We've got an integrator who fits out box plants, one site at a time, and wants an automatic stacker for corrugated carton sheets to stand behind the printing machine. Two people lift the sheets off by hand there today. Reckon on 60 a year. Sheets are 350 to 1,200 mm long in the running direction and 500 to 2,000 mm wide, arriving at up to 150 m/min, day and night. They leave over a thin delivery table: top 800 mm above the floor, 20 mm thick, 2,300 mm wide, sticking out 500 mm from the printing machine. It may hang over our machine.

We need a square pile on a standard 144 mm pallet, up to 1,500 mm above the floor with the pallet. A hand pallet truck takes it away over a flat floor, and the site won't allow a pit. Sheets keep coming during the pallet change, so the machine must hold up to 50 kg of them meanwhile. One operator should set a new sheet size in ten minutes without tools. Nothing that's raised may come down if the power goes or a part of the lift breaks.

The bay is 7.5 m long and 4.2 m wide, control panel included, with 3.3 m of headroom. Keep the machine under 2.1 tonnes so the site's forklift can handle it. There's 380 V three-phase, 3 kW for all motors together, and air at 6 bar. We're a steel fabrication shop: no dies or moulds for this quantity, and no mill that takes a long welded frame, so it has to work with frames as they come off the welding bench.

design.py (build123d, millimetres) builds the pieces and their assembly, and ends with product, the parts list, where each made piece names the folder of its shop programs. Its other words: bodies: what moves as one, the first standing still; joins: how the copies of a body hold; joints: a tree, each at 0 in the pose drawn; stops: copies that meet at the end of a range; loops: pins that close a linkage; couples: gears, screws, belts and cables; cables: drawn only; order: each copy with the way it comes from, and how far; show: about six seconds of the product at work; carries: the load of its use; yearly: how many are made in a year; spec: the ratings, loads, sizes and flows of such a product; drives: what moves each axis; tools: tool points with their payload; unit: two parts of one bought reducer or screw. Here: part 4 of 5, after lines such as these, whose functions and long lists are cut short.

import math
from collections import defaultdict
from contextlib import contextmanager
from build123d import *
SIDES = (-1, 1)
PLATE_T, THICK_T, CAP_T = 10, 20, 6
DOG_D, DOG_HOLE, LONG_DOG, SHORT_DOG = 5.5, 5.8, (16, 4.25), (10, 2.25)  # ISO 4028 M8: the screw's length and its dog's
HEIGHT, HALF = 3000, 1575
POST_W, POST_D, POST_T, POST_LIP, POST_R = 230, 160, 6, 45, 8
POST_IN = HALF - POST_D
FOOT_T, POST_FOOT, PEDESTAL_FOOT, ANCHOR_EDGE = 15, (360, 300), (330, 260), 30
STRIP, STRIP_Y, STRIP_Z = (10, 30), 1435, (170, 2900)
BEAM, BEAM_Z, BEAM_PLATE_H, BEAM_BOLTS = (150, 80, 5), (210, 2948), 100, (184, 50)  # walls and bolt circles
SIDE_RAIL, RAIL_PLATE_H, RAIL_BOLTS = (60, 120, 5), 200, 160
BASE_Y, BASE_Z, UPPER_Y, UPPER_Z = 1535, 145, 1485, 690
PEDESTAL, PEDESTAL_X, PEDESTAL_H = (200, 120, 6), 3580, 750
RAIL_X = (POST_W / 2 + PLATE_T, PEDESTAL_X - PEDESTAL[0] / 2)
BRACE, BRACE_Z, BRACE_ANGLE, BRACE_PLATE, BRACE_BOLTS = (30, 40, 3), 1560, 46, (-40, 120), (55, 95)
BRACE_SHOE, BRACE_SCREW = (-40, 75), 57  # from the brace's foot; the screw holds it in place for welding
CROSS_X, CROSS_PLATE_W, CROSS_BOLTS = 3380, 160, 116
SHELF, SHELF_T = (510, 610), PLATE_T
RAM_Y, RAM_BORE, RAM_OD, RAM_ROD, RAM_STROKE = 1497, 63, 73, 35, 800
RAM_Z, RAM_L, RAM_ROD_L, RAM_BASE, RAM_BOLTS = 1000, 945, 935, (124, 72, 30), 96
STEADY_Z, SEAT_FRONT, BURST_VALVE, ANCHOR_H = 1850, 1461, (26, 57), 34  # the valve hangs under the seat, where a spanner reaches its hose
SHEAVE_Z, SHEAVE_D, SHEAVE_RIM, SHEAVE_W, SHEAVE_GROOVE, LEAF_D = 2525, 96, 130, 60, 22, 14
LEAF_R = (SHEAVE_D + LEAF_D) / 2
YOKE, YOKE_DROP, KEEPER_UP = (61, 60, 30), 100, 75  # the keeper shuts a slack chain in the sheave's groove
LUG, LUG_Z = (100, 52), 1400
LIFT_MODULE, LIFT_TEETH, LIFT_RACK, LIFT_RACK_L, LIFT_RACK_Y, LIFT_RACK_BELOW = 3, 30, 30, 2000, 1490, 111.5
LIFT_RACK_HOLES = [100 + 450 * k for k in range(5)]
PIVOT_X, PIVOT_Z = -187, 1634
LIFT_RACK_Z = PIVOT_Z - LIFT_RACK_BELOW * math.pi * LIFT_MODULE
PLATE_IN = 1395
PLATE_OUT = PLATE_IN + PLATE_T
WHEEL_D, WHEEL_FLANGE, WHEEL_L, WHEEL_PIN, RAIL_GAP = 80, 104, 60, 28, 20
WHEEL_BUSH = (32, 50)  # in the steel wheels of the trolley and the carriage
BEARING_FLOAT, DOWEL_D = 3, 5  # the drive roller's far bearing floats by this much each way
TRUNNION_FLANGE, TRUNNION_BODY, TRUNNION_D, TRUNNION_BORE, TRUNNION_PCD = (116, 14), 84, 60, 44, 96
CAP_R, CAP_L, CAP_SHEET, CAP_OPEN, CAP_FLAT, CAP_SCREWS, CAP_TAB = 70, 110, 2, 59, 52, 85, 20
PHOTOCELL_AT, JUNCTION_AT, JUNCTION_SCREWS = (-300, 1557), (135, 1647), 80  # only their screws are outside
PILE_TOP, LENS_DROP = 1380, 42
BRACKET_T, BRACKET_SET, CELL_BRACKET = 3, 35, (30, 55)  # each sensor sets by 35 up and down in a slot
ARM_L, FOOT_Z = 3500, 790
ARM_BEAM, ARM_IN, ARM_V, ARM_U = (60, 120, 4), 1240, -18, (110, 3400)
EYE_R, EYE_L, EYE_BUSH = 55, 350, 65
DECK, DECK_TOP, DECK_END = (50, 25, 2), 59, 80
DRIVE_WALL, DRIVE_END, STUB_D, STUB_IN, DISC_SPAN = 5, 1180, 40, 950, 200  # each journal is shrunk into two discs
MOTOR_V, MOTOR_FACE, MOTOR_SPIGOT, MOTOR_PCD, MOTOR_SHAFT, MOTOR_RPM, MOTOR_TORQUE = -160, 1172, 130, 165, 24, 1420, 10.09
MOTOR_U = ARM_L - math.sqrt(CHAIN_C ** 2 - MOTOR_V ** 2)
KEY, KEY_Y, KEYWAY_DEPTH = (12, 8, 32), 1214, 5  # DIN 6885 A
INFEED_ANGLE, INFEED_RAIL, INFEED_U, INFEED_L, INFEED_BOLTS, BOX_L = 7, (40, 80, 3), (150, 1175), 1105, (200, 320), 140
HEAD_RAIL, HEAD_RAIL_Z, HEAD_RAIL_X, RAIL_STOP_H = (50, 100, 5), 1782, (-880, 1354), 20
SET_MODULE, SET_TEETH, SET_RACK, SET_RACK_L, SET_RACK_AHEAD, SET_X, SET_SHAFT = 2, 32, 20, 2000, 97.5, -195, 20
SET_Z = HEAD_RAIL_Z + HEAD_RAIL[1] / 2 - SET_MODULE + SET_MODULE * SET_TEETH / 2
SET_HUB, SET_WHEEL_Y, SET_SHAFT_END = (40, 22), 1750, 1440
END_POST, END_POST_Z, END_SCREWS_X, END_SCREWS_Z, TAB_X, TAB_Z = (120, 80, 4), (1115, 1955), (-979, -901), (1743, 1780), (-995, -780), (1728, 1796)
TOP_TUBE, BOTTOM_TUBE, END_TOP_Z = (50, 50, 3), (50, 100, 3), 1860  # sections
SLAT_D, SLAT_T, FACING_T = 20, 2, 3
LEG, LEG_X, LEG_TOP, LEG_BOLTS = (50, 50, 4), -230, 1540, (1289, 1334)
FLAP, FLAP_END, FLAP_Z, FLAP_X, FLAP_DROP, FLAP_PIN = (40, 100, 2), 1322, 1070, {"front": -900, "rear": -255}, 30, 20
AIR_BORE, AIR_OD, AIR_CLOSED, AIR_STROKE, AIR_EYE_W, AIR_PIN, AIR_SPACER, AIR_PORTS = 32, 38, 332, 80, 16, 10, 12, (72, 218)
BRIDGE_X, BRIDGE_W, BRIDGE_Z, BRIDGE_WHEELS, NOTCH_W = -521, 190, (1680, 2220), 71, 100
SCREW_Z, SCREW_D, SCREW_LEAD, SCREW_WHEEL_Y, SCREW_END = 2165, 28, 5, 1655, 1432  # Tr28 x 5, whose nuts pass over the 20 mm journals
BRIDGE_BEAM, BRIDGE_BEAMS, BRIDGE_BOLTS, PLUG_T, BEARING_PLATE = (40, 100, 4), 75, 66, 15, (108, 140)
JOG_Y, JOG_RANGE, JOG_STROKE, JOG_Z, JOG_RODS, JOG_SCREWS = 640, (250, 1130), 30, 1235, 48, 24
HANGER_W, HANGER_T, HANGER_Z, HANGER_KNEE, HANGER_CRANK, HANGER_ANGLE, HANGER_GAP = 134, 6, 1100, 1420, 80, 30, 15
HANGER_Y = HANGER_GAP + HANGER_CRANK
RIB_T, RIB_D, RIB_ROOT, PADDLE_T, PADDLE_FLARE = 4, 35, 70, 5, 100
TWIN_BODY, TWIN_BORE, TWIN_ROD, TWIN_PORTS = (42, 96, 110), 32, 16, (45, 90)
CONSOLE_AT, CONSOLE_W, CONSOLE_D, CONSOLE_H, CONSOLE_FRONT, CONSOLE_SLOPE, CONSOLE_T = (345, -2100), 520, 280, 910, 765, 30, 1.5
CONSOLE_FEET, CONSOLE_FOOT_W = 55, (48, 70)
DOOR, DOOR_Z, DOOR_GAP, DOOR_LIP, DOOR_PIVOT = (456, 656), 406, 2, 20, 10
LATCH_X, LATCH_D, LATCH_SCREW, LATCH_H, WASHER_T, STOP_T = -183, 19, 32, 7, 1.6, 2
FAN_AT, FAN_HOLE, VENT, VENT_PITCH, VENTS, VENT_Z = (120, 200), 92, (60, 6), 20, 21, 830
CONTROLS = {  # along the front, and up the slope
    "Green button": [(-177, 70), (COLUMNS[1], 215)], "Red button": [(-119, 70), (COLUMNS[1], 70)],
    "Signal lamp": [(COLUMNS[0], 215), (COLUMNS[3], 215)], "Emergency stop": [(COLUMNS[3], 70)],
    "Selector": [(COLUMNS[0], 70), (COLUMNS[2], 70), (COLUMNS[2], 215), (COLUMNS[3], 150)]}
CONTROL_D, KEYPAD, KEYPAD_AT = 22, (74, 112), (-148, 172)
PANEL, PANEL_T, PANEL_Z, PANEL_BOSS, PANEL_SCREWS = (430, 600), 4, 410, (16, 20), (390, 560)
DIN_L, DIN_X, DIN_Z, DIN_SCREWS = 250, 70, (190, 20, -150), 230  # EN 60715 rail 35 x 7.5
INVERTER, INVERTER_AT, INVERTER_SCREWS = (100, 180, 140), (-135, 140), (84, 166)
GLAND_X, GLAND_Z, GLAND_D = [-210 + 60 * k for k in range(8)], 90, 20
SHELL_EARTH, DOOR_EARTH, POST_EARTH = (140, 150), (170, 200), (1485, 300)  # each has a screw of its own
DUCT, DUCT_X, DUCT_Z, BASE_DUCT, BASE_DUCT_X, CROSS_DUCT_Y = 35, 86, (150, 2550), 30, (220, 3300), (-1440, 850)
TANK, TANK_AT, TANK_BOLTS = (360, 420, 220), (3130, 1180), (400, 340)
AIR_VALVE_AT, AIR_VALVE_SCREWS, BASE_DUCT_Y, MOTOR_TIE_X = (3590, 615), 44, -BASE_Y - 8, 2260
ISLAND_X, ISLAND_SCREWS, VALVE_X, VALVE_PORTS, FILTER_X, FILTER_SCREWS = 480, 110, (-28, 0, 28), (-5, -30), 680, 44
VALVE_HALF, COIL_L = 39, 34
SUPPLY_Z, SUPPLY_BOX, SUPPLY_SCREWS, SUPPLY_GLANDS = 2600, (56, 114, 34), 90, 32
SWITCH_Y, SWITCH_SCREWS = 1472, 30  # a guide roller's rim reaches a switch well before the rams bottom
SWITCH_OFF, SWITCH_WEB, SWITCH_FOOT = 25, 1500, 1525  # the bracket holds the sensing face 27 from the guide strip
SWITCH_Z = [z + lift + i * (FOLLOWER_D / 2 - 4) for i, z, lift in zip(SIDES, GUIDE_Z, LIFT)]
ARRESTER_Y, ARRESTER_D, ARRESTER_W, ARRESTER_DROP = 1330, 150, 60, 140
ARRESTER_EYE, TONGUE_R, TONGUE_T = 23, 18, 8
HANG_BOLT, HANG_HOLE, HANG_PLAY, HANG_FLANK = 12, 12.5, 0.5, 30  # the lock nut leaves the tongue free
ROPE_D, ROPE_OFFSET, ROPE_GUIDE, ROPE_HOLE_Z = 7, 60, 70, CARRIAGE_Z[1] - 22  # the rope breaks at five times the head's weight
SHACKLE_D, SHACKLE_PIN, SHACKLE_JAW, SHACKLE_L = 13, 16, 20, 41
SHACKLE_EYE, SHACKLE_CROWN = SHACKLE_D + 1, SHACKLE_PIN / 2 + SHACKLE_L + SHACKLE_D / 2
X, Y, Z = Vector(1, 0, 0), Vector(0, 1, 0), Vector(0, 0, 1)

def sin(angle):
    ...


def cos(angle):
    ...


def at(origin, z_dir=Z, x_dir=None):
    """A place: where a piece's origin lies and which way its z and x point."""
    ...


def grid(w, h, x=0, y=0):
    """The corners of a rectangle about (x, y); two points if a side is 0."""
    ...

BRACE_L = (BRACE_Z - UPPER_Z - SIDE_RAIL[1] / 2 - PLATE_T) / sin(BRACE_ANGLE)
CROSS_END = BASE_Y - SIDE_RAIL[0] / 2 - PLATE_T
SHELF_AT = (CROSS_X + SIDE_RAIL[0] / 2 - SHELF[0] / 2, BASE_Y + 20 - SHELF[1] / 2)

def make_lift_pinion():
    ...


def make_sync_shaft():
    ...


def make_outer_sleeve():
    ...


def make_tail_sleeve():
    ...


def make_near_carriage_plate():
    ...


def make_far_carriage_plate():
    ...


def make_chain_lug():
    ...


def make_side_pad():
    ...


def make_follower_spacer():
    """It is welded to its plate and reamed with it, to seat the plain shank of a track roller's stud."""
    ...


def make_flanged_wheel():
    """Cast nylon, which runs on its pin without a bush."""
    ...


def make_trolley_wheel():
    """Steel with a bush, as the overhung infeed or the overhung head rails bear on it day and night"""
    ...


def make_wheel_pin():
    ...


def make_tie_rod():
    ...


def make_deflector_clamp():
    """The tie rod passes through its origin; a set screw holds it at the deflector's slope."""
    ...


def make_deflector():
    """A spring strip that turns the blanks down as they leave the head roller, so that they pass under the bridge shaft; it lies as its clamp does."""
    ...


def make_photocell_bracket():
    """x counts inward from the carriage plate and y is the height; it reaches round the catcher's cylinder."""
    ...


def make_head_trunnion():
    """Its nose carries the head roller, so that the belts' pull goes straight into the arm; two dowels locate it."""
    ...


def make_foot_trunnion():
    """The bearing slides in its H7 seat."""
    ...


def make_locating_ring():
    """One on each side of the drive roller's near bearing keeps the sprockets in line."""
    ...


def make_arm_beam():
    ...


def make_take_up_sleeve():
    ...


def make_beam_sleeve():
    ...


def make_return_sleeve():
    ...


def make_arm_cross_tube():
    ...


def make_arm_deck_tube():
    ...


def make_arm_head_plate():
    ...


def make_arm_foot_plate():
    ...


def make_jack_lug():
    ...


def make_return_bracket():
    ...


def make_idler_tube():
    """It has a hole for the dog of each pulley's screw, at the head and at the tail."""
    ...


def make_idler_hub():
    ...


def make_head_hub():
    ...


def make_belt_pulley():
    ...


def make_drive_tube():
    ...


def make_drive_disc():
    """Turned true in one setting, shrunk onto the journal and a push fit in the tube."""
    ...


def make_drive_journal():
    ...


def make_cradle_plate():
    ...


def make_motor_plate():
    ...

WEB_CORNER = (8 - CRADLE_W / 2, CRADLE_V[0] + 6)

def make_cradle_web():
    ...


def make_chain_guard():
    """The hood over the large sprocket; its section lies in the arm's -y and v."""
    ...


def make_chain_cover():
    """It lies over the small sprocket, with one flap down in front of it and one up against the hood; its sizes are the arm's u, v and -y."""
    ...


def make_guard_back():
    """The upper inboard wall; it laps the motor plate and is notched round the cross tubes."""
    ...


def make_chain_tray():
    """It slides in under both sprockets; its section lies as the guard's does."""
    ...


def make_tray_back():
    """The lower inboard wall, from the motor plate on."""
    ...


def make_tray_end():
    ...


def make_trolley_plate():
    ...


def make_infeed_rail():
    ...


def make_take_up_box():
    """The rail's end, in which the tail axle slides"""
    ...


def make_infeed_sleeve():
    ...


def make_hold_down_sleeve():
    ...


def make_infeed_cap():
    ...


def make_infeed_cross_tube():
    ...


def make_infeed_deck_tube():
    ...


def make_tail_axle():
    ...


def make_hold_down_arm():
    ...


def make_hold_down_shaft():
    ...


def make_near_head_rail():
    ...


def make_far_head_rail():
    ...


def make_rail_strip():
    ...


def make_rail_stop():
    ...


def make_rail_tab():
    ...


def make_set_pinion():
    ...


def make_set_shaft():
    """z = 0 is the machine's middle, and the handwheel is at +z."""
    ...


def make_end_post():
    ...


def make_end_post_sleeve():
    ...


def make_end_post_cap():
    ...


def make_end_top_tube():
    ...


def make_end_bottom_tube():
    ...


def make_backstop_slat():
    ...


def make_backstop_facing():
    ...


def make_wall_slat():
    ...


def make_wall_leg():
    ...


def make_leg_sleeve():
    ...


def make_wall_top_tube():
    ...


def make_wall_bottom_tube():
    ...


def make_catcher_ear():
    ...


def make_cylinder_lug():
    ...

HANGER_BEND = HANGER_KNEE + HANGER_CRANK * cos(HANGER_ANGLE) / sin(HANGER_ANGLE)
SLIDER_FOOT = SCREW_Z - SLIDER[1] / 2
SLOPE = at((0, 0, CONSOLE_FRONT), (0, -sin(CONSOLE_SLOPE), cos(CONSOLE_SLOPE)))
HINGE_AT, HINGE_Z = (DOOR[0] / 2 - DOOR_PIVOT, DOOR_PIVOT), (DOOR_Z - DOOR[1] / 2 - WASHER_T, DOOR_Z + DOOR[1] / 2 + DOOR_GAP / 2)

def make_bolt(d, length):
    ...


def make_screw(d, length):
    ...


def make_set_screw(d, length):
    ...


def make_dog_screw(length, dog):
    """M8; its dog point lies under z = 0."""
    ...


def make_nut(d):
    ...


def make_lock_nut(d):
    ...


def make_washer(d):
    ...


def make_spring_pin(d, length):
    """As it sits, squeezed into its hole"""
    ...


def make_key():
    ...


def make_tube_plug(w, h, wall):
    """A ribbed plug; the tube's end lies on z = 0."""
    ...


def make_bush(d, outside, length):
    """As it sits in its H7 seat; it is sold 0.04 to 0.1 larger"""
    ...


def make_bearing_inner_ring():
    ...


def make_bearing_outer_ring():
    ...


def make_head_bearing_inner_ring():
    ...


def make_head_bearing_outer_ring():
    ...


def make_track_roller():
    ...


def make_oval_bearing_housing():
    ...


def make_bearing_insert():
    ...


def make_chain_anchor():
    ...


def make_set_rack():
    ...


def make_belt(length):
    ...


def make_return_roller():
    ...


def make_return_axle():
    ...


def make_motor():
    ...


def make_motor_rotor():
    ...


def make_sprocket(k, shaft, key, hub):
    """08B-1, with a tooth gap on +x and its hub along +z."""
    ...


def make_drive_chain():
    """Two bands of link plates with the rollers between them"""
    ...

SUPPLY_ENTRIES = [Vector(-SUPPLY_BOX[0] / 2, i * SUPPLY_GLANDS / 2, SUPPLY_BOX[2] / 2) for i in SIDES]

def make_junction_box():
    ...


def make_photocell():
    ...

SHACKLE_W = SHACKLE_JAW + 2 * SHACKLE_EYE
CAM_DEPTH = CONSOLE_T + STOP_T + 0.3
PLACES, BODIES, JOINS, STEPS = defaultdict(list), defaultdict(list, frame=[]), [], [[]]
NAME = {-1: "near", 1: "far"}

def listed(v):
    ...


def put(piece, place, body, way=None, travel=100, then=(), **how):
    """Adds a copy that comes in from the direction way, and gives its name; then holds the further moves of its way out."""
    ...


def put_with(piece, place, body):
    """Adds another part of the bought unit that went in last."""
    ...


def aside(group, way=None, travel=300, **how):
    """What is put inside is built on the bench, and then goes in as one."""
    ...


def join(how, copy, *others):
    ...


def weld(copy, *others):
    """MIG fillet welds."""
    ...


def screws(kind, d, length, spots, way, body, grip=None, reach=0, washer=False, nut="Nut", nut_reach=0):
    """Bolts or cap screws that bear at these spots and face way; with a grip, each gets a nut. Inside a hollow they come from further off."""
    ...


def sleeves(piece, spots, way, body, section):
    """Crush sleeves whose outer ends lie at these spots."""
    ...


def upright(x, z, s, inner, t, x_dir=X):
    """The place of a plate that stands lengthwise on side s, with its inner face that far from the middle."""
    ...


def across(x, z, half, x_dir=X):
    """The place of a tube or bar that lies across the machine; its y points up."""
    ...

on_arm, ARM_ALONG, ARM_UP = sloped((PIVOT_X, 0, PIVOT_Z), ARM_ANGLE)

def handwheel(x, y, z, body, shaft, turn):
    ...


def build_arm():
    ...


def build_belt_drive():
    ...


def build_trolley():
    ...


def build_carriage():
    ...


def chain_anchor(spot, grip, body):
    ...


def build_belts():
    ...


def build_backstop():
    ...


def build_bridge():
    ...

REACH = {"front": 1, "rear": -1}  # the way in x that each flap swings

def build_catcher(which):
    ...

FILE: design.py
def build_side_frame(s):
    x, ram = POST_W / 2, f"{NAME[s]} ram"
    with aside(f"{NAME[s]} post"):
        base = put("Post foot", at((0, s * (HALF - POST_D / 2), 0)), "frame")
        column = weld(put(f"{NAME[s].title()} post", at((0, 0, FOOT_T)), "frame", Z), base)
        for piece, z in (("Ram seat", RAM_Z - FOOT_T), ("Ram steady", STEADY_Z)):
            weld(put(piece, at((0, s * RAM_Y, z), Z, s * X), "frame", Z, HEIGHT - z), column)
        weld(put("Post cap", at((0, s * (HALF - POST_D / 2), HEIGHT - CAP_T)), "frame", Z), column)
        for i in SIDES:
            weld(put("Guide strip", at((i * (x + STRIP[0] / 2), s * STRIP_Y, STRIP_Z[0])), "frame", i * X), column)
    with aside(f"{NAME[s]} ladder", X):
        y = s * (HALF - PEDESTAL[1] / 2)
        base = put("Pedestal foot", at((PEDESTAL_X, y, 0)), "frame")
        leg = weld(put(f"{NAME[s].title()} pedestal", at((PEDESTAL_X, y, FOOT_T)), "frame", Z), base)
        weld(put("Pedestal cap", at((PEDESTAL_X, y, PEDESTAL_H - CAP_T)), "frame", Z), leg)
        for piece, y, z in ((f"{NAME[s].title()} base rail", BASE_Y, BASE_Z), ("Upper rail", UPPER_Y, UPPER_Z)):
            rail = weld(put(piece, at((RAIL_X[0], s * y, z), X, Y), "frame", -X), leg)
            weld(put("Rail plate", at((x, s * y, z), X, Y), "frame", -X), rail)
        sleeves("Beam sleeve", [(sx, s * (BASE_Y + SIDE_RAIL[0] / 2), BASE_Z) for sx, _ in grid(CROSS_BOLTS, 0, CROSS_X)], s * Y, "frame", f"{NAME[s].title()} base rail-1")
        down = Vector(cos(BRACE_ANGLE), 0, -sin(BRACE_ANGLE))
        toe = Vector(RAIL_X[0], s * UPPER_Y, BRACE_Z) + down * BRACE_L
        shoe = weld(put("Brace shoe", at(toe - Z * PLATE_T), "frame", Z), rail)
        screws("Screw", 8, 20, [toe + X * BRACE_SCREW], Z, "frame")
        brace = weld(put("Brace", at((RAIL_X[0], s * UPPER_Y, BRACE_Z), down, down.cross(Y)), "frame", Z), shoe)
        weld(put("Brace plate", at((x, s * UPPER_Y, BRACE_Z), X, Y), "frame", -X), brace)
    spots = [*grid(0, RAIL_BOLTS, BASE_Y, BASE_Z), *grid(0, RAIL_BOLTS, UPPER_Y, UPPER_Z), *[(UPPER_Y, BRACE_Z + z) for z in BRACE_BOLTS]]
    screws("Bolt", 12, 30, [(RAIL_X[0], s * y, z) for y, z in spots], X, "frame", PLATE_T + POST_T, nut_reach=80)
    put("Lift rack", at((-x, s * LIFT_RACK_Y, LIFT_RACK_Z), -Y, Z), "frame", -X)
    screws("Bolt", 8, 20, [(POST_T - x, s * LIFT_RACK_Y, LIFT_RACK_Z + z) for z in LIFT_RACK_HOLES], X, "frame", reach=80)
    chain_anchor((0, s * (RAM_Y + LEAF_R), STEADY_Z + FOOT_T), FOOT_T, "frame")
    with aside(ram, -s * Y, 170):
        block_z = SHEAVE_Z - YOKE_DROP
        put("Ram barrel", at((0, s * RAM_Y, RAM_Z), Z, s * X), "frame")
        put_with("Ram rod", at((0, s * RAM_Y, block_z)), ram)
        with aside(f"{NAME[s]} yoke", Z, 40):
            seat = put("Yoke block", at((0, s * RAM_Y, block_z)), ram)
            for i, piece in zip(SIDES, ("Yoke nut cheek", "Yoke head cheek")):
                weld(put(piece, at((i * YOKE[0] / 2, s * RAM_Y, SHEAVE_Z), i * X, i * Y), ram, i * X), seat)
        with aside(f"{NAME[s]} sheave", Z, 180):
            sheave = put("Sheave", at((-SHEAVE_W / 2, s * RAM_Y, SHEAVE_Z), X), ram)
            join("press", put("Sheave bush", at((-SHEAVE_W / 2, s * RAM_Y, SHEAVE_Z), X), ram, X, 70), sheave)
        put("Sheave pin", at((-YOKE[0] / 2, s * RAM_Y, SHEAVE_Z), X), ram, X, 110)
        put("Lock nut M16", at((-YOKE[0] / 2 - PLATE_T, s * RAM_Y, SHEAVE_Z), -X), ram, -X, 24)
        put("Chain keeper", at((-YOKE[0] / 2, s * RAM_Y, SHEAVE_Z + KEEPER_UP), X), ram, Z, 30)
        screws("Screw", 8, 90, [(YOKE[0] / 2 + PLATE_T, s * RAM_Y, SHEAVE_Z + KEEPER_UP)], X, ram, YOKE[0] + 2 * PLATE_T)
    screws("Bolt", 12, 35, [(bx, s * RAM_Y, RAM_Z - FOOT_T) for bx, _ in grid(RAM_BOLTS, 0)], -Z, "frame")


TANK_PLACE = Vector(*TANK_AT, BASE_Z + SIDE_RAIL[1] / 2 + SHELF_T)
SHACKLE_AT = Vector(0, PLATE_IN + PLATE_T / 2, ROPE_HOLE_Z)


def build_frame():
    put("Shackle", at(SHACKLE_AT), "shackle", Z, 100)
    put("Shackle pin", at(SHACKLE_AT - Y * SHACKLE_W / 2, -Y), "shackle", -Y, SHACKLE_W + 5, [Z * 150])
    for s in SIDES:
        with aside(f"{NAME[s]} side frame", s * Y, 350):
            build_side_frame(s)
    for z, group in zip(BEAM_Z, ("sill", "top beam")):
        with aside(group, -X):
            beam = put("Portal beam", across(0, z, POST_IN - PLATE_T), "frame")
            for s in SIDES:
                weld(put("Beam plate", upright(0, z, s, POST_IN - PLATE_T, PLATE_T), "frame", s * Y), beam)
            if group == "top beam":
                weld(put("Arrester lug", at(HANG_AT - X * (TONGUE_T / 2 + PLATE_T), X, Y), "frame", -Z), beam)
        for s in SIDES:
            screws("Screw", 10, 25, [(x, s * (POST_IN - PLATE_T), bz) for x, bz in grid(*BEAM_BOLTS, y=z)], -s * Y, "frame", PLATE_T + POST_T)
    top = BASE_Z + SIDE_RAIL[1] / 2
    with aside("rear cross member", Z, 150):
        cross = put("Cross member", across(CROSS_X, BASE_Z, CROSS_END), "frame")
        for s in SIDES:
            weld(put("Cross plate", upright(CROSS_X, BASE_Z, s, CROSS_END, PLATE_T), "frame", s * Y), cross)
        weld(put("Pump shelf", at((*SHELF_AT, top)), "frame", Z), cross)
    for s in SIDES:
        screws("Bolt", 12, 90, [(x, s * (BASE_Y + SIDE_RAIL[0] / 2), BASE_Z) for x, _ in grid(CROSS_BOLTS, 0, CROSS_X)], s * Y, "frame", PLATE_T + SIDE_RAIL[0], nut_reach=300)
    put("Power unit", at(TANK_PLACE), "frame", -X, 600)
    screws("Bolt", 10, 16, [(x, y, top + SHELF_T + 5) for x, y in grid(*TANK_BOLTS, *TANK_AT)], Z, "frame")
    for s in SIDES:
        with aside(f"{NAME[s]} pinion cap", s * Y, 130):
            shell = put("Cap shell", at(on_arm(0, s * PLATE_OUT), s * Y), "carriage")
            weld(put("Cap lid", at(on_arm(0, s * (PLATE_OUT + CAP_L)), s * Y), "carriage", s * Y), shell)
            for i in SIDES:
                weld(put("Cap tab", at((PIVOT_X, s * PLATE_OUT, PIVOT_Z + i * CAP_SCREWS), s * Y, -i * s * X), "carriage", i * Z), shell)
        screws("Screw", 6, 10, [(PIVOT_X, s * (PLATE_OUT + CAP_SHEET), PIVOT_Z + i * CAP_SCREWS) for i in SIDES], s * Y, "carriage")
    handwheel(SET_X, SET_WHEEL_Y, SET_Z, "backstop wheel", "Set shaft-1", -1)


SUPPLY_PLACE = at((POST_W / 2, -UPPER_Y, SUPPLY_Z), X, Y)
BEAM_UNDER = BEAM_Z[1] - BEAM[1] / 2
HANG_AT = Vector(0, ARRESTER_Y, BEAM_UNDER - ARRESTER_EYE)
CELL_AT = Vector(PHOTOCELL_AT[0], CELL_BRACKET[1] + BRACKET_T - PLATE_IN, PILE_TOP + LENS_DROP)


EARTHS = {  # where each earth screw bears, and the way that it faces
    "post": (Vector(POST_W / 2, -POST_EARTH[0], POST_EARTH[1]), X),
    "shell": (Vector(*CONSOLE_AT, 0) + Vector(CONSOLE_T + PANEL_BOSS[1] - CONSOLE_W / 2, *SHELL_EARTH), X),
    "door": (Vector(*CONSOLE_AT, 0) + Vector(DOOR_EARTH[0], CONSOLE_T + PANEL_BOSS[1], DOOR_EARTH[1]), Y)}


def earth_screw(where, body, sheet=None):
    """On a sheet it gets a welded boss."""
    spot, way = EARTHS[where]
    if sheet:
        weld(put("Panel boss", at(spot, -way), body, way, 30), sheet)
    screws("Screw", 6, 10, [spot], way, body, reach=200, washer=True)


def build_services():
    top, face = BASE_Z + SIDE_RAIL[1] / 2, -BASE_Y - SIDE_RAIL[0] / 2
    join("glue", put("Post duct", at((DUCT_X, -HALF, DUCT_Z[0]), Z, -X), "frame", -Y), "Near post-1")
    join("glue", put("Base duct", at((BASE_DUCT_X[0], BASE_DUCT_Y, top), X, Y), "frame", Z), "Near base rail-1")
    join("glue", put("Cross duct", across(CROSS_X, top, CROSS_DUCT_Y[1]), "frame", Z), "Cross member-1")
    put("Air valve", at((AIR_VALVE_AT[0], -HALF, AIR_VALVE_AT[1]), -Y), "frame", -Y)
    screws("Screw", 6, 25, [(x, -HALF - 18, z) for x, z in grid(AIR_VALVE_SCREWS, 0, *AIR_VALVE_AT)], -Y, "frame")
    put("Valve island", at((ISLAND_X, face, BASE_Z), -Y), "frame", -Y)
    screws("Screw", 5, 16, [(x, face - 8, z) for x, z in grid(ISLAND_SCREWS, 0, ISLAND_X, BASE_Z)], -Y, "frame")
    put("Filter regulator", at((FILTER_X, face, BASE_Z + 40), -Y), "frame", -Y)
    screws("Screw", 5, 12, [(x, face - 6, z) for x, z in grid(FILTER_SCREWS, 0, FILTER_X, BASE_Z + 40)], -Y, "frame")
    put("Supply box", SUPPLY_PLACE, "frame", X)
    screws("Screw", 5, 12, [(POST_W / 2 + 5, -y, z) for y, z in grid(0, SUPPLY_SCREWS, UPPER_Y, SUPPLY_Z)], X, "frame")
    for entry in SUPPLY_ENTRIES:
        put("Cable gland", at((SUPPLY_PLACE * Pos(entry)).position, -Y, X), "frame", -Y, 15)
    earth_screw("post", "frame")
    for height in SWITCH_Z:
        put("Switch bracket", at((POST_W / 2, 0, height)), "frame", X)
        screws("Screw", 5, 10, [(POST_W / 2 + BRACKET_T, y, z) for y, z in grid(0, SWITCH_SCREWS, SWITCH_FOOT, height)], X, "frame")
        put("Limit switch", at((POST_W / 2 + SWITCH_OFF, SWITCH_Y, height), X, Y), "frame", X)
        screws("Screw", 5, 12, [(POST_W / 2 + SWITCH_OFF + 8, y, z) for y, z in grid(0, SWITCH_SCREWS, SWITCH_Y, height)], X, "frame")
    put("Load arrester", at((0, ARRESTER_Y, BEAM_UNDER)), "arrester", X)
    screws("Bolt", HANG_BOLT, 35, [HANG_AT + X * (TONGUE_T / 2 + HANG_PLAY)], X, "frame", HANG_PLAY + TONGUE_T + PLATE_T, nut="Lock nut")
    with aside("photocell", Y, 80):
        put("Photocell bracket", at((PHOTOCELL_AT[0], -PLATE_IN, 0), X, Y), "carriage")
        put("Photocell", at(CELL_AT, Y, -X), "carriage", Y, 40)
        screws("Screw", 6, 16, [CELL_AT - Y * BRACKET_T], -Y, "carriage")
    screws("Screw", 6, 25, [(PHOTOCELL_AT[0], -PLATE_OUT, PHOTOCELL_AT[1])], -Y, "carriage", PLATE_T + BRACKET_T)


CONSOLE = Pos(*CONSOLE_AT, 0)
PANEL_FACE = CONSOLE_D - CONSOLE_T - PANEL_BOSS[1] - PANEL_T
SWITCHGEAR = {  # rail, place along it, and width, height and depth
    "Main breaker": (0, -80, (54, 82, 72)), "Safety contactor": (0, -22, (45, 78, 86)), "Pump starter": (0, 34, (45, 130, 96)), "Control breaker": (0, 80, (36, 82, 72)),
    "Power supply": (1, -84, (40, 90, 100)), "PLC": (1, 2, (110, 90, 76)), "Safety relay": (1, 84, (24, 100, 112)), "Terminal row": (2, 0, (204, 52, 46))}


def in_console(x, y, z):
    return Vector(*CONSOLE_AT, 0) + Vector(x, y, z)


def on_slope(x, t, out=0):
    return (CONSOLE * SLOPE * Pos(x, t, out)).position


def build_console():
    t, normal = CONSOLE_T, Plane(SLOPE).z_dir
    with aside("console case"):
        front = put("Console front", CONSOLE, "frame")
        for z in (HINGE_Z[0] - PLATE_T, HINGE_Z[1]):
            weld(put("Hinge block", at(in_console(*HINGE_AT, z)), "frame", Y), front)
        weld(put("Door stop", at(in_console(-DOOR[0] / 2 - DOOR_GAP, t + STOP_T, DOOR_Z), -Y), "frame", Y), front)
        with aside("console shell", Y):
            shell = put("Console shell", CONSOLE, "frame")
            for x, z in grid(*PANEL_SCREWS, y=PANEL_Z):
                weld(put("Panel boss", at(in_console(x, CONSOLE_D - t, z), -Y), "frame", -Y, 300), shell)
            weld(put("Console floor", at(in_console(0, CONSOLE_D / 2, CONSOLE_FEET)), "frame", -Y, 300), shell)
            earth_screw("shell", "frame", shell)
        weld(shell, front)
    fascia = put("Console fascia", CONSOLE, "frame", normal)
    for kind, spots in CONTROLS.items():
        for spot in spots:
            put(kind, at(on_slope(*spot, t), normal), "frame", normal, 30)
            put(f"{kind} block", at(on_slope(*spot, -t), normal), "frame", -normal, 25, [-Z * 200])
    join("snap", put("Keypad", at(on_slope(*KEYPAD_AT, t), normal), "frame", normal, 25), front, fascia)
    join("snap", put("Filter fan", at(in_console(CONSOLE_W / 2, *FAN_AT), X), "frame", X, 50), shell)
    for x in GLAND_X:
        put("Cable gland", at(in_console(x, CONSOLE_D, GLAND_Z), Y), "frame", Y, 15)
    for x in GLAND_X:
        put("Gland nut", at(in_console(x, CONSOLE_D - t, GLAND_Z), -Y), "frame", -Y, 15)
    with aside("switchgear", -Y):
        put("Mounting panel", at(in_console(0, PANEL_FACE + PANEL_T, PANEL_Z), -Y), "frame")
        put("Inverter", at(in_console(INVERTER_AT[0], PANEL_FACE, PANEL_Z + INVERTER_AT[1]), -Y), "frame", -Y)
        screws("Screw", 4, 10, [in_console(x, PANEL_FACE - 5, PANEL_Z + z) for x, z in grid(*INVERTER_SCREWS, *INVERTER_AT)], -Y, "frame")
        rails = [put("DIN rail", at(in_console(DIN_X, PANEL_FACE, PANEL_Z + z), -Y), "frame", -Y) for z in DIN_Z]
        screws("Screw", 4, 6, [in_console(x, PANEL_FACE - 1, PANEL_Z + z) for z in DIN_Z for x, _ in grid(DIN_SCREWS, 0, DIN_X)], -Y, "frame")
        for piece, (row, x, _) in SWITCHGEAR.items():
            join("clamp", put(piece, at(in_console(DIN_X + x, PANEL_FACE, PANEL_Z + DIN_Z[row]), -Y), "frame", X, 260), rails[row])
    screws("Screw", 6, 10, [in_console(x, PANEL_FACE, z) for x, z in grid(*PANEL_SCREWS, y=PANEL_Z)], -Y, "frame")
    low, high = (in_console(*HINGE_AT, z) for z in HINGE_Z)
    put("Hinge screw", at(high), "frame", -Z, 15)
    with aside("door", turn={"at": listed(high), "axis": listed(X), "angle": -3}, path=[[0, 0, -6], [0, -300, 0]]):
        earth_screw("door", "door", put("Console door", at(in_console(0, 0, DOOR_Z)), "door"))
        latch = at(in_console(LATCH_X, 0, DOOR_Z), -Y)
        put("Latch body", latch, "door", -Y, 10)
        put_with("Latch handle", latch, "latch")
        screws("Screw", 4, 6, [in_console(LATCH_X, t, DOOR_Z + LATCH_SCREW)], Y, "door")
        put("Latch cam", latch, "latch", Y, 20)
        screws("Screw", 5, 10, [in_console(LATCH_X, CAM_DEPTH + 3, DOOR_Z)], Y, "latch")
    put("Hinge washer", at(low), "frame", -Y, 30)
    put("Hinge screw", at(low, -Z), "frame", -Z, 40)


build_arm()
build_belt_drive()
build_trolley()
build_carriage()
build_belts()
build_backstop()
build_bridge()
for catcher in REACH:
    build_catcher(catcher)
build_frame()
build_services()
with aside("console", -Y):
    build_console()


# Supply rails
#   380 V 3~ 16 A from the hall: supply box, post duct, gland 1, terminal row, main breaker, safety contactor
#   24 V 5 A: main breaker, control breaker, power supply; it feeds the PLC, the safety relay and all coils and sensors
#   6 bar of shop air: hand valve on the pedestal, filter regulator, valve island; the joggers' valve gives 2.5 bar
#   earth: from the terminal row to the console's shell and door, and through gland 8 to the near post
#   oil, relieved at 70 bar: power unit, one hose to the burst valve of each ram
# Loads and inputs
#   belt motor 3.5 A: inverter 4 A behind the safety contactor, 4 x 1.5 mm2 through gland 2; the keypad sets its speed
#   pump motor 3.5 A: pump starter behind the safety contactor, 4 x 1.5 mm2 through gland 3
#   lift valve 1.2 A: PLC outputs 1 and 2, gland 4; its pilot check valve holds the head when the power is off, and it lowers only while the button is held
#   air valves, 5/3 with two coils of 0.13 A each: PLC outputs 3 to 8, gland 5. Without current they spring to the middle:
#     both ports vent, so that the joggers go slack, and the catchers' rod locks shut and keep the flaps and their load where they are.
#     A catcher's valve loses its current one second after its flap starts to swing in; for the drop it gets air inward first, then outward
#   lower and upper limit switch: PLC inputs 2 and 3, gland 7
#   pressure switch in the rams' line: PLC input 12, in the lift valve's cable; under 12 bar the head has landed, and lowering stops before the chains go slack
#   buttons and selectors: from 24 V to PLC inputs 4 to 11; lamps: from outputs 9 and 10 to 0 V; outputs 11 and 12 start the pump and the inverter
#   cabinet fan 0.13 A: straight from the 24 V rail
#   emergency stop: two channels, each a two-core lead, to the safety relay, which drops the safety contactor and the valves' 24 V, so that every drive stands still

CABLES = []
BLACK, GREY, WHITE, BLUE, ORANGE, EARTH = "black rubber", "grey plastic", "white plastic", "blue plastic", "#ff4a1c plastic", "#9acd32 plastic"
TUBE_D, COIL_R, COIL_PITCH = 8, 24, 36


def bent(d, *way):
    """Points round these corners with bends of four diameters; a name among them is the link that carries those after it."""
    body, corners = "frame", []
    for item in way:
        if isinstance(item, str):
            body = item
        else:
            corners.append((body, Vector(item)))
    legs = [b - a for (_, a), (_, b) in zip(corners, corners[1:])]
    points = [(*corners[0], legs[0])]
    for (body, corner), come, go in zip(corners[1:], legs, legs[1:]):
        back = min(max(4 * d * math.tan(math.radians(come.get_angle(go)) / 2), d), 0.48 * come.length, 0.48 * go.length)
        points += [(body, corner - come.normalized() * back, come), (body, corner + go.normalized() * back, go)]
    return [*points, (*corners[-1], legs[-1])]


def coiled(centre, carrier, radius=COIL_R, pitch=COIL_PITCH):
    """A spiral hose about a line through these points; carrier gives the link that a place on the line moves with."""
    line = Spline(*centre)
    count, points, side = 4 * round(line.length / pitch), [], X
    for k in range(count + 1):
        middle, along = line @ (k / count), line % (k / count)
        side = (side - along * side.dot(along)).normalized()
        out = side * cos(90 * k) + along.cross(side) * sin(90 * k)
        points.append((carrier(middle), middle + out * radius, along.cross(out) * 2 * math.pi * radius + along * pitch))
    return points


def cable(d, finish, *runs):
    CABLES.append({"d": d, "finish": finish, "through": [[body, [round(c, 1) for c in spot], listed(way.normalized())] for run in runs for body, spot, way in run]})


def lead(d, finish, *way):
    cable(d, finish, bent(d, *way))


def lay_lift():
    """The rams' hoses and the LH0844 leaf chains, which are drawn as round strands"""
    for s in SIDES:
        turn = [(f"{NAME[s]} ram", Vector(0, s * (RAM_Y - LEAF_R * cos(a)), SHEAVE_Z + LEAF_R * sin(a)), Vector(0, s * sin(a), cos(a))) for a in range(0, 181, 45)]
        cable(LEAF_D, "blackened steel", [("carriage", Vector(0, s * (RAM_Y - LEAF_R), LUG_Z + THICK_T + ANCHOR_H), Z), *turn,
                                          ("frame", Vector(0, s * (RAM_Y + LEAF_R), STEADY_Z + FOOT_T + ANCHOR_H), -Z)])
        port = TANK_PLACE + Vector(-175, 115 + 25 * s, TANK[2] + 40)
        y, sill = UPPER_Y - 15 + 10 * s, BEAM_Z[0] + BEAM[1] / 2 + 8
        over = [(30, 1330, 300)] if s > 0 else [(0, 1200, sill), (0, -1250, sill)]
        lead(16, BLACK, port, port - X * 160, (2550, y, BASE_Z), (480, y, BASE_Z), (200, 1320 + 10 * s, 290), *over,
             (0, s * RAM_Y, 320), (0, s * RAM_Y, RAM_Z - BURST_VALVE[1]))


def lay_arrester_rope():
    """From the drum down to a pressed eye round the shackle; the eye's thimble and ferrule are left out"""
    crown, r = SHACKLE_AT + Z * SHACKLE_CROWN, (SHACKLE_D + ROPE_D) / 2 + 2
    eye = [("shackle", crown - Vector(r * cos(a), 0, r * sin(a)), Vector(sin(a), 0, -cos(a))) for a in (0, 90, 180)]
    cable(ROPE_D, "steel", [("arrester", Vector(0, ARRESTER_Y + ROPE_OFFSET, BEAM_UNDER - ARRESTER_DROP - ROPE_GUIDE), -Z), *eye,
                            ("shackle", crown + Vector(ROPE_D - r, 0, 55), Z)])


def air_ports(which, s):
    """The two ports of a catcher's cylinder."""
    place = PLACES["Air cylinder"][2 * list(REACH).index(which) + (s > 0)]
    return [(place * Pos(AIR_OD / 2 + 14, 0, z)).position for z in AIR_PORTS]


def twin_ports(s):
    return [Vector(BRIDGE_X, s * (JOG_Y + HANGER_GAP + HANGER_T + y), JOG_Z + TWIN_BODY[1] / 2 + 12) for y in TWIN_PORTS]


def bundle(k):
    """Where hose k reaches the foot of the near post."""
    return Vector(-POST_W / 2, -HALF - 15 - (TUBE_D + 1) * (k // 2), 140 + (TUBE_D + 1) * (k % 2))


COIL_LINES = [  # how the six spiral hoses hang: two each from the front catcher, the near jogger and the rear catcher
    [(-765, -1425, 1320), (-735, -1440, 1085), (-640, -1470, 835), (-490, -1510, 570), (-380, -1560, 325), (-305, -1600, 185), (-185, -1630, 135)],
    [(-780, -1450, 1130), (-675, -1500, 845), (-550, -1560, 550), (-425, -1620, 345), (-330, -1660, 185), (-250, -1690, 150)],
    [(-575, -860, 1300), (-570, -950, 905), (-530, -1120, 665), (-455, -1380, 460), (-380, -1500, 265), (-290, -1545, 155)],
    [(-490, -860, 1260), (-495, -950, 900), (-475, -1120, 615), (-400, -1370, 415), (-345, -1470, 245), (-260, -1500, 135)],
    [(-360, -1440, 1255), (-360, -1450, 990), (-405, -1450, 710), (-475, -1450, 595), (-435, -1480, 465), (-375, -1610, 300), (-280, -1650, 170)],
    [(-355, -1500, 1135), (-380, -1510, 865), (-400, -1520, 580), (-385, -1530, 370), (-320, -1570, 200), (-220, -1580, 135)]]
RAIL_FACE, RAIL_TOP = -BASE_Y - SIDE_RAIL[0] / 2, BASE_Z + SIDE_RAIL[1] / 2

def lay_spiral_hoses():
    """From the valve island to the head; the middle of a hose moves half as far as the head, as the rams do."""
    users = [("front near cylinder", "backstop", air_ports("front", -1), X), ("near jogger", "near jogger", twin_ports(-1), Z),
             ("rear near cylinder", "carriage", air_ports("rear", -1), -X)]
    for k, line in enumerate(COIL_LINES):
        body, head, ports, way = users[k // 2]
        port, valve = ports[k % 2], Vector(ISLAND_X + VALVE_X[k // 2], RAIL_FACE - 72, BASE_Z + VALVE_PORTS[k % 2])
        coil = coiled(line, lambda p: head if p.Z > 960 else "near ram" if p.Z > 500 else "frame")
        cable(TUBE_D, ORANGE, bent(TUBE_D, body, port, port + way * 35, (port + way * 35 + coil[0][1]) / 2)[:-1], coil,
              bent(TUBE_D, bundle(k), bundle(k) + Vector(POST_W, 0, -65), valve - Vector(70, 90, 40), valve - Y * 60, valve))


def lay_far_side_air(k):
    """Port k of each far cylinder is fed from a tee in the near one's hose; the tees are left out"""
    near, far = (air_ports("front", s)[k] for s in SIDES)
    x, z = HEAD_RAIL_X[0] - SLAT_D - 15 - 12 * k, END_POST_Z[0] + 2 * CAP_T + BOTTOM_TUBE[1] + TUBE_D / 2
    lead(TUBE_D, ORANGE, "backstop", near, near + Vector(40, 30, 0), (near.X + 20, -1280, z), (x, -1240, z), (x, 1240, z),
         (far.X + 20, 1280, z), far + X * 45, "front far cylinder", far)
    far, x, y, z = air_ports("rear", 1)[k], LEG_X - 6 + 12 * k, -1600 - (TUBE_D + 1) * k, END_POST_Z[0] + BOTTOM_TUBE[1] + TUBE_D / 2
    foot = coiled([(-180, y, 140), (-275, y, 180), (-335, y, 260), (-350, y, 350)], lambda p: "frame")  # these turns pay out as the head rises
    cable(TUBE_D, ORANGE, [("frame", bundle(4 + k), -X)], foot, bent(
        TUBE_D, (-280, y, 450), "near ram", (-225, y, 685), (-235, y + 30, 995), "carriage", (-260 - 15 * k, -1540, 1140), (-345, -1450, 1270 - 110 * k),
        (-385, -1330, 1250 - 10 * k), (x, -1270, z), (x, 1240, z), (far.X - 20, 1280, z), far - X * 45, "rear far cylinder", far))
    x, rib, y, z = BRIDGE_X + 38 * SIDES[k], BRIDGE_X + (HANGER_W / 2 - RIB_T - 5) * SIDES[k], JOG_Y + HANGER_Y + 14, SCREW_Z + BRIDGE_BEAM[1]
    near, far = ([twin_ports(s)[k], twin_ports(s)[k] + Z * 30, (rib, s * (y - HANGER_CRANK), HANGER_KNEE - 40), (rib, s * y, HANGER_BEND),
                  (rib, s * y, SLIDER_FOOT - 80), (x, s * (y + 11), SLIDER_FOOT - 20), (x, s * (y + 11), z), (x, s * JOG_Y, z)] for s in SIDES)
    over = coiled([(x, s * (JOG_Y - 40), z) for s in SIDES], lambda p: "bridge" if abs(p.Y) < JOG_Y / 3 else f"{NAME[SIDES[p.Y > 0]]} jogger", 18, 45)
    cable(6, GREY, bent(6, "near jogger", *near), over, bent(6, "far jogger", *far[::-1]))


def lay_air_supply():
    valve, regulator = Vector(AIR_VALVE_AT[0], -HALF - 17, AIR_VALVE_AT[1] + 15), Vector(FILTER_X, RAIL_FACE - 30, BASE_Z + 4)
    x, top, under = CROSS_X - 22, RAIL_TOP + 5, BASE_Z - SIDE_RAIL[1] / 2 - 5
    lead(10, ORANGE, valve + X * 46, valve + X * 110, (3700, -1585, 430), (3700, -1400, top + 60), (3480, -1350, top + 50), (x, -1250, top + 45),
         (x, -1000, top), (x, 500, top), (3290, 700, top), (3290, 850, 30), (3800, 1100, 5), (3900, HALF, 5))
    lead(10, ORANGE, valve - X * 46, valve - X * 170, (3365, valve.Y, 400), (3330, valve.Y, under), (3200, -BASE_Y, under), (1000, -BASE_Y, under),
         (900, regulator.Y, under), regulator + X * 130, regulator + X * 36)
    inlet = Vector(ISLAND_X + ISLAND_SCREWS / 2 + 10, regulator.Y + 12, regulator.Z + 12)
    lead(10, ORANGE, regulator - X * 36, regulator - X * 70, inlet + X * 25, inlet)


def terminal(piece, x, end):
    """From a terminal on the top (1) or the bottom (-1) of a device forward to the loom."""
    if piece == "Inverter":
        (middle, z), h, d = INVERTER_AT, INVERTER[1] - 28, INVERTER[2] + 40
    else:
        row, along, (_, h, d) = SWITCHGEAR[piece]
        middle, z = DIN_X + along, DIN_Z[row]
    spot = in_console(middle + x, PANEL_FACE - d / 2, PANEL_Z + z + end * h / 2)
    return [spot, spot + end * Z * 26, Vector(spot.X, CONSOLE_AT[1] + PANEL_FACE - INVERTER[2] - 25, spot.Z + end * 26)]


TERMINAL_X = [26 * k - 90 for k in range(len(GLAND_X))]


def from_gland(k):
    """From the terminal row through a gland out of the console's back."""
    x, spot = GLAND_X[k], terminal("Terminal row", TERMINAL_X[k], -1)[0]
    return [spot, spot - Z * 45, in_console(x, PANEL_FACE - 90, GLAND_Z + 50), in_console(x, PANEL_FACE - 70, GLAND_Z), in_console(x, CONSOLE_D + 70, GLAND_Z)]


def along_base(k, y, z):
    """From a gland through the base duct, at this place in its section."""
    inside, mouth = Vector(0, BASE_DUCT_Y + y, RAIL_TOP + z), BASE_DUCT_X[0] - 70
    return [*from_gland(k), (GLAND_X[k] + CONSOLE_AT[0] - 60, -1680, inside.Z), (mouth, -1630, inside.Z), inside + X * mouth, inside + X * (BASE_DUCT_X[1] + 45)]


def lay_power():
    """The supply comes down from the roof."""
    duct, (out, into) = Vector(DUCT_X, -HALF - DUCT / 2, 0), ((SUPPLY_PLACE * Pos(entry + X * 12)).position for entry in SUPPLY_ENTRIES)
    lead(13, BLACK, into, (into.X, duct.Y, into.Z), (190, duct.Y, 2750), (270, duct.Y, 2890), (350, duct.Y, HEIGHT))
    lead(13, BLACK, out, (out.X, duct.Y, out.Z), duct + Z * (DUCT_Z[1] + 10), duct + Z * GLAND_Z, *from_gland(0)[::-1])
    *run, end = along_base(1, 6.5, 8)
    tie, web = Vector(MOTOR_TIE_X, end.Y, end.Z), MOTOR_U + WEB_CORNER[0] - 6  # between these the motor's cable hangs in a bow for the arm's swing
    lead(11, BLACK, *run, tie, tie + Y * 110, (1930, -1360, 300), (1950, -1280, 560), "arm", on_arm(web, -1250, -270), on_arm(web, -1250, -130),
         on_arm(MOTOR_U - 230, -1170, -120), on_arm(MOTOR_U - 230, -1070, MOTOR_V), on_arm(MOTOR_U - 134, -1070, MOTOR_V))
    for k, d, y, z, socket_at in ((2, 11, -6.5, 8, (70, -150, TANK[2] + 205)), (3, 7, 0, 21, (-105, 16, TANK[2] + 143))):
        cross, end = Vector(CROSS_X - y, 0, RAIL_TOP + z), TANK_PLACE + Vector(socket_at)
        lead(d, BLACK, *along_base(k, y, z), cross + Y * (CROSS_DUCT_Y[0] - 40), cross + Y * (CROSS_DUCT_Y[1] + 50), (end.X, TANK_AT[1] - TANK[1] / 2 - 90, end.Z), end)


def lay_signals():
    """The photocell's cable hangs from a tie on the near post."""
    for x in VALVE_X:
        for i in SIDES:
            coil = Vector(ISLAND_X + x, RAIL_FACE - 43, BASE_Z + i * (VALVE_HALF + COIL_L))
            lead(4, GREY, *[spot + Vector(x / 7, 0, 2.2 * i * bool(k)) for k, spot in enumerate(from_gland(4))], coil + Vector(0, -130, 45 * i), coil + Z * 45 * i, coil)
    lead(5, BLACK, *[TANK_PLACE + Vector(x, y, TANK[2] + z) for x, y, z in ((-20, 150, 40), (5, 150, 40), (5, 150, 180), (-105, 110, 185), (-105, -15, 185), (-105, -15, 146), (-105, 16, 146))])
    junction, cell = Vector(JUNCTION_AT[0], 19 - PLATE_IN, JUNCTION_AT[1] - 80), CELL_AT + Vector(0, 16, -60)
    lead(6, WHITE, *from_gland(5), (380, -1660, 4), (260, -1420, 4), (170, -1300, 120), (110, -1340, 280), (-105, -1370, 280), (-140, -1400, 285), (-140, -1465, 295),
         (-119, -1465, 480), (-125, -1510, 480), (-190, -1500, 180), (-295, -1560, 190), (-290, -1620, 350), "near ram", (-225, -1620, 790), (-240, -1585, 995),
         "carriage", (-205, -1480, 1140), (-170, junction.Y, 1240), (junction.X, junction.Y, 1300), junction)
    lead(5, WHITE, "carriage", junction + X * 30, junction + Vector(30, 0, -220), (-170, cell.Y, cell.Z - 60), cell - Z * 60, cell)
    low, high = (Vector(POST_W / 2 + SWITCH_OFF + 15, SWITCH_Y, z - 32) for z in SWITCH_Z)
    edge = Vector(POST_W / 2 + 3, HALF - 20, 0)
    sill = [*from_gland(6), *map(Vector, [(420, -1680, 3), (205, -1300, 3), *[(BEAM[0] / 2 + 4, y, BEAM_Z[0]) for y in (-1200, 1200)], (170, 1380, 230)])]
    lead(5, GREY, *[spot + Z * 3 for spot in sill], low - Z * 35, low)
    lead(5, GREY, *[spot + X * 4 for spot in sill], (140, 1500, 290), edge + Z * 350, edge + Z * (high.Z - 220), high - Z * 80, high)


LOOMS = [  # diameter and the terminals at both ends: 380 V with its earth, then 24 V and signals
    (7, ("Terminal row", TERMINAL_X[0], 1), ("Main breaker", 0, 1)), (7, ("Main breaker", -10, -1), ("Safety contactor", -8, 1)),
    (7, ("Safety contactor", -10, -1), ("Inverter", 0, 1)), (7, ("Inverter", -20, -1), ("Terminal row", TERMINAL_X[1], 1)),
    (7, ("Safety contactor", 10, -1), ("Pump starter", -8, 1)), (7, ("Pump starter", 0, -1), ("Terminal row", TERMINAL_X[2], 1)),
    (6, ("Main breaker", 14, -1), ("Control breaker", 0, 1)), (6, ("Control breaker", 0, -1), ("Power supply", -8, -1)),
    (4, ("Power supply", -8, 1), ("PLC", -48, 1)), (4, ("Power supply", 8, 1), ("Safety relay", -6, 1)),
    (3, ("Safety relay", -6, -1), ("Safety contactor", 14, 1)), (3, ("Safety relay", 6, -1), ("PLC", 48, -1)),
    (3, ("PLC", -45, -1), ("Inverter", 25, -1)), (3, ("PLC", -32, -1), ("Pump starter", 14, 1)),
    *[(5, ("PLC", 15 * k - 15, -1), ("Terminal row", TERMINAL_X[3 + k], 1)) for k in range(4)]]


def lay_console_wiring():
    """Inside the console"""
    for d, source, sink in LOOMS:
        lead(d, BLACK if d > 5 else BLUE, *terminal(*source), *terminal(*sink)[::-1])
    for k, (kind, spot) in enumerate((kind, spot) for kind, spots in CONTROLS.items() for spot in spots):
        own, common = ("PLC", 9 * k - 38, 1), ("Power supply", 14 if kind == "Signal lamp" else -14, 1)  # lamps return to 0 V, contacts hang on 24 V
        for i, device in zip(SIDES, [("Safety relay", x, 1) for x in (0, 8)] if kind == "Emergency stop" else (common, own)):
            x, t = spot[0] + 8 * i, spot[1]
            lead(3, BLUE, on_slope(x, t, -CONSOLE_T - 48), on_slope(x, t, -80), in_console(x, 85, CONSOLE_FRONT - 50), *terminal(*device)[::-1])
    lead(5, GREY, on_slope(*KEYPAD_AT, CONSOLE_T - 18), on_slope(*KEYPAD_AT, -60), *terminal("Inverter", -30, 1)[::-1])
    for i in SIDES:
        fan = in_console(CONSOLE_W / 2 - 45, FAN_AT[0] + 5 * i, FAN_AT[1] + 43)
        lead(3, BLUE, *terminal("Power supply", 10 + 5 * i, -1), fan - X * 30, fan)
    post, shell, door = (spot + way * 4 + Z * 5 for spot, way in EARTHS.values())  # the earth terminals bond the rails and the panel
    lead(6, EARTH, *from_gland(7), (500, -1660, 260), post + Vector(90, 0, 60), post + Z * 60, post)
    lead(4, EARTH, *terminal("Terminal row", -99, -1), shell + Z * 40, shell)
    lead(4, EARTH, *terminal("Terminal row", 99, 1), in_console(205, 70, 95), in_console(205, 40, 95), "door", door + Vector(0, 30, 40), door + Z * 40, door)


lay_lift()
lay_arrester_rope()
lay_spiral_hoses()
lay_far_side_air(0)
lay_far_side_air(1)
lay_air_supply()
lay_power()
lay_signals()
lay_console_wiring()


def copies(piece, shape):
    return [place * shape for place in PLACES[piece]]


if __name__ == "__main__":
    assembly = Compound(children=[
        *copies("Arm beam", make_arm_beam()),  # Arm beam
        *copies("Arm cross tube", make_arm_cross_tube()),  # Arm cross tube
        *copies("Arm deck tube", make_arm_deck_tube()),  # Arm deck tube
        *copies("Take up sleeve", make_take_up_sleeve()),  # Take up sleeve
        *copies("Beam sleeve", make_beam_sleeve()),  # Beam sleeve
        *copies("Return sleeve", make_return_sleeve()),  # Return sleeve
        *copies("Arm head plate", make_arm_head_plate()),  # Arm head plate
        *copies("Jack lug", make_jack_lug()),  # Jack lug
        *copies("Beam end plug", make_tube_plug(*ARM_BEAM)),  # Beam end plug
        *copies("Deck plug", make_tube_plug(*DECK)),  # Deck plug
        *copies("Return roller", make_return_roller()),  # Return roller
        *copies("Return axle", make_return_axle()),  # Return axle
        *copies("Screw M8x25", make_screw(8, 25)),  # Screw M8x25
        *copies("Return bracket", make_return_bracket()),  # Return bracket
        *copies("Bolt M10x70", make_bolt(10, 70)),  # Bolt M10x70
        *copies("Arm bush", make_bush(TRUNNION_D, EYE_BUSH, THICK_T)),  # Arm bush
        *copies("Drive tube", make_drive_tube()),  # Drive tube
        *copies("Drive journal", make_drive_journal()),  # Drive journal
        *copies("Drive disc", make_drive_disc()),  # Drive disc
        *copies("Key", make_key()),  # Key
        *copies("Large sprocket", make_sprocket(1, STUB_D, KEY[0], 70)),  # Large sprocket
        *copies("Set screw M6x12", make_set_screw(6, 12)),  # Set screw M6x12
        *copies("Arm foot plate", make_arm_foot_plate()),  # Arm foot plate
        *copies("Washer M16", make_washer(16)),  # Washer M16
        *copies("Bolt M16x100", make_bolt(16, 100)),  # Bolt M16x100
        *copies("Nut M16", make_nut(16)),  # Nut M16
        *copies("Nut M12", make_nut(12)),  # Nut M12
        *copies("Bolt M12x90", make_bolt(12, 90)),  # Bolt M12x90
        *copies("Cradle plate", make_cradle_plate()),  # Cradle plate
        *copies("Cradle web", make_cradle_web()),  # Cradle web
        *copies("Motor plate", make_motor_plate()),  # Motor plate
        *copies("Belt motor", make_motor()),  # Belt motor
        *copies("Belt motor rotor", make_motor_rotor()),  # Belt motor rotor
        *copies("Small sprocket", make_sprocket(0, MOTOR_SHAFT, 8, 45)),  # Small sprocket
        *copies("Bolt M10x35", make_bolt(10, 35)),  # Bolt M10x35
        *copies("Nut M10", make_nut(10)),  # Nut M10
        *copies("Washer M12", make_washer(12)),  # Washer M12
        *copies("Foot trunnion", make_foot_trunnion()),  # Foot trunnion
        *copies("Locating ring", make_locating_ring()),  # Locating ring
        *copies("Bearing outer ring", make_bearing_outer_ring()),  # Bearing outer ring
        *copies("Bearing inner ring", make_bearing_inner_ring()),  # Bearing inner ring
        *copies("Infeed rail", make_infeed_rail()),  # Infeed rail
        *copies("Infeed cross tube", make_infeed_cross_tube()),  # Infeed cross tube
        *copies("Infeed deck tube", make_infeed_deck_tube()),  # Infeed deck tube
        *copies("Infeed sleeve", make_infeed_sleeve()),  # Infeed sleeve
        *copies("Hold down sleeve", make_hold_down_sleeve()),  # Hold down sleeve
        *copies("Take up box", make_take_up_box()),  # Take up box
        *copies("Infeed cap", make_infeed_cap()),  # Infeed cap
        *copies("Rail plug", make_tube_plug(*INFEED_RAIL)),  # Rail plug
        *copies("Idler tube", make_idler_tube()),  # Idler tube
        *copies("Idler hub", make_idler_hub()),  # Idler hub
        *copies("Belt pulley", make_belt_pulley()),  # Belt pulley
        *copies("Pulley screw", make_dog_screw(*LONG_DOG)),  # Pulley screw
        *copies("Tail sleeve", make_tail_sleeve()),  # Tail sleeve
        *copies("Tail axle", make_tail_axle()),  # Tail axle
        *copies("Bolt M10x100", make_bolt(10, 100)),  # Bolt M10x100
        *copies("Hold down arm", make_hold_down_arm()),  # Hold down arm
        *copies("Bolt M8x60", make_bolt(8, 60)),  # Bolt M8x60
        *copies("Nut M8", make_nut(8)),  # Nut M8
        *copies("Nut M6", make_nut(6)),  # Nut M6
        *copies("Hold down shaft", make_hold_down_shaft()),  # Hold down shaft
        *copies("Screw M10x30", make_screw(10, 30)),  # Screw M10x30
        *copies("Trolley plate", make_trolley_plate()),  # Trolley plate
        *copies("Screw M8x20", make_screw(8, 20)),  # Screw M8x20
        *copies("Bolt M12x65", make_bolt(12, 65)),  # Bolt M12x65
        *copies("Trolley wheel", make_trolley_wheel()),  # Trolley wheel
        *copies("Wheel bush", make_bush(WHEEL_PIN, *WHEEL_BUSH)),  # Wheel bush
        *copies("Flanged wheel", make_flanged_wheel()),  # Flanged wheel
        *copies("Wheel pin", make_wheel_pin()),  # Wheel pin
        *copies("Lock nut M16", make_lock_nut(16)),  # Lock nut M16
        *copies("Follower spacer", make_follower_spacer()),  # Follower spacer
        *copies("Track roller", make_track_roller()),  # Track roller
        *copies("Nut M20", make_nut(20)),  # Nut M20
        *copies("Head hub", make_head_hub()),  # Head hub
        *copies("Head bearing outer ring", make_head_bearing_outer_ring()),  # Head bearing outer ring
        *copies("Head bearing inner ring", make_head_bearing_inner_ring()),  # Head bearing inner ring
        *copies("Head trunnion", make_head_trunnion()),  # Head trunnion
        *copies("Sync shaft", make_sync_shaft()),  # Sync shaft
        *copies("Near carriage plate", make_near_carriage_plate()),  # Near carriage plate
        *copies("Chain lug", make_chain_lug()),  # Chain lug
        *copies("Side pad", make_side_pad()),  # Side pad
        *copies("Chain anchor", make_chain_anchor()),  # Chain anchor
        *copies("Lock nut M12", make_lock_nut(12)),  # Lock nut M12
        *copies("Spring pin 5x24", make_spring_pin(DOWEL_D, 24)),  # Spring pin 5x24
        *copies("Outer sleeve", make_outer_sleeve()),  # Outer sleeve
        *copies("Lift pinion", make_lift_pinion()),  # Lift pinion
        *copies("Spring pin 8x55", make_spring_pin(8, 55)),  # Spring pin 8x55
        *copies("Far carriage plate", make_far_carriage_plate()),  # Far carriage plate
        *copies("Wall leg", make_wall_leg()),  # Wall leg
        *copies("Wall bottom tube", make_wall_bottom_tube()),  # Wall bottom tube
        *copies("Wall top tube", make_wall_top_tube()),  # Wall top tube
        *copies("Wall slat", make_wall_slat()),  # Wall slat
        *copies("Leg sleeve", make_leg_sleeve()),  # Leg sleeve
        *copies("Catcher ear", make_catcher_ear()),  # Catcher ear
        *copies("Catcher bush", make_bush(FLAP_PIN, FLAP_PIN + 3, THICK_T)),  # Catcher bush
        *copies("Leg plug", make_tube_plug(*LEG)),  # Leg plug
        *copies("Photocell", make_photocell()),  # Photocell
        *copies("Photocell bracket", make_photocell_bracket()),  # Photocell bracket
        *copies("Junction box", make_junction_box()),  # Junction box
        *copies("Screw M6x25", make_screw(6, 25)),  # Screw M6x25
        *copies("Main belt", make_belt(ARM_L)),  # Main belt
        *copies("Infeed belt", make_belt(INFEED_L)),  # Infeed belt
        *copies("Drive chain", make_drive_chain()),  # Drive chain
        *copies("Chain guard", make_chain_guard()),  # Chain guard
        *copies("Guard back", make_guard_back()),  # Guard back
        *copies("Chain cover", make_chain_cover()),  # Chain cover
        *copies("Screw M4x6", make_screw(4, 6)),  # Screw M4x6
        *copies("Chain tray", make_chain_tray()),  # Chain tray
        *copies("Tray back", make_tray_back()),  # Tray back
        *copies("Tray end", make_tray_end()),  # Tray end
        *copies("Near head rail", make_near_head_rail()),  # Near head rail
        *copies("Rail stop", make_rail_stop()),  # Rail stop
        *copies("Rail strip", make_rail_strip()),  # Rail strip
        *copies("Rail tab", make_rail_tab()),  # Rail tab
        *copies("Set rack", make_set_rack()),  # Set rack
        *copies("Screw M5x25", make_screw(5, 25)),  # Screw M5x25
        *copies("Far head rail", make_far_head_rail()),  # Far head rail
        *copies("End post", make_end_post()),  # End post
        *copies("End bottom tube", make_end_bottom_tube()),  # End bottom tube
        *copies("End top tube", make_end_top_tube()),  # End top tube
        *copies("End post cap", make_end_post_cap()),  # End post cap
        *copies("End post sleeve", make_end_post_sleeve()),  # End post sleeve
        *copies("Cylinder lug", make_cylinder_lug()),  # Cylinder lug
        *copies("Backstop slat", make_backstop_slat()),  # Backstop slat
        *copies("Backstop facing", make_backstop_facing()),  # Backstop facing
        *copies("Screw M8x90", make_screw(8, 90)),  # Screw M8x90
        *copies("Set pinion", make_set_pinion()),  # Set pinion
        *copies("Set shaft", make_set_shaft()),  # Set shaft
        *copies("Spring pin 6x40", make_spring_pin(6, 40)),  # Spring pin 6x40
        *copies("Oval bearing housing", make_oval_bearing_housing()),  # Oval bearing housing
        *copies("Oval bearing insert", make_bearing_insert()),  # Oval bearing insert
        *copies("Washer M10", make_washer(10)),  # Washer M10
        *copies("Screw M10x25", make_screw(10, 25)),  # Screw M10x25
        *copies("Set screw M6x6", make_set_screw(6, 6)),  # Set screw M6x6
        *copies("Tie rod", make_tie_rod()),  # Tie rod
        *copies("Deflector clamp", make_deflector_clamp()),  # Deflector clamp
        *copies("Set screw M8x12", make_set_screw(8, 12)),  # Set screw M8x12
        *copies("Deflector", make_deflector()),  # Deflector
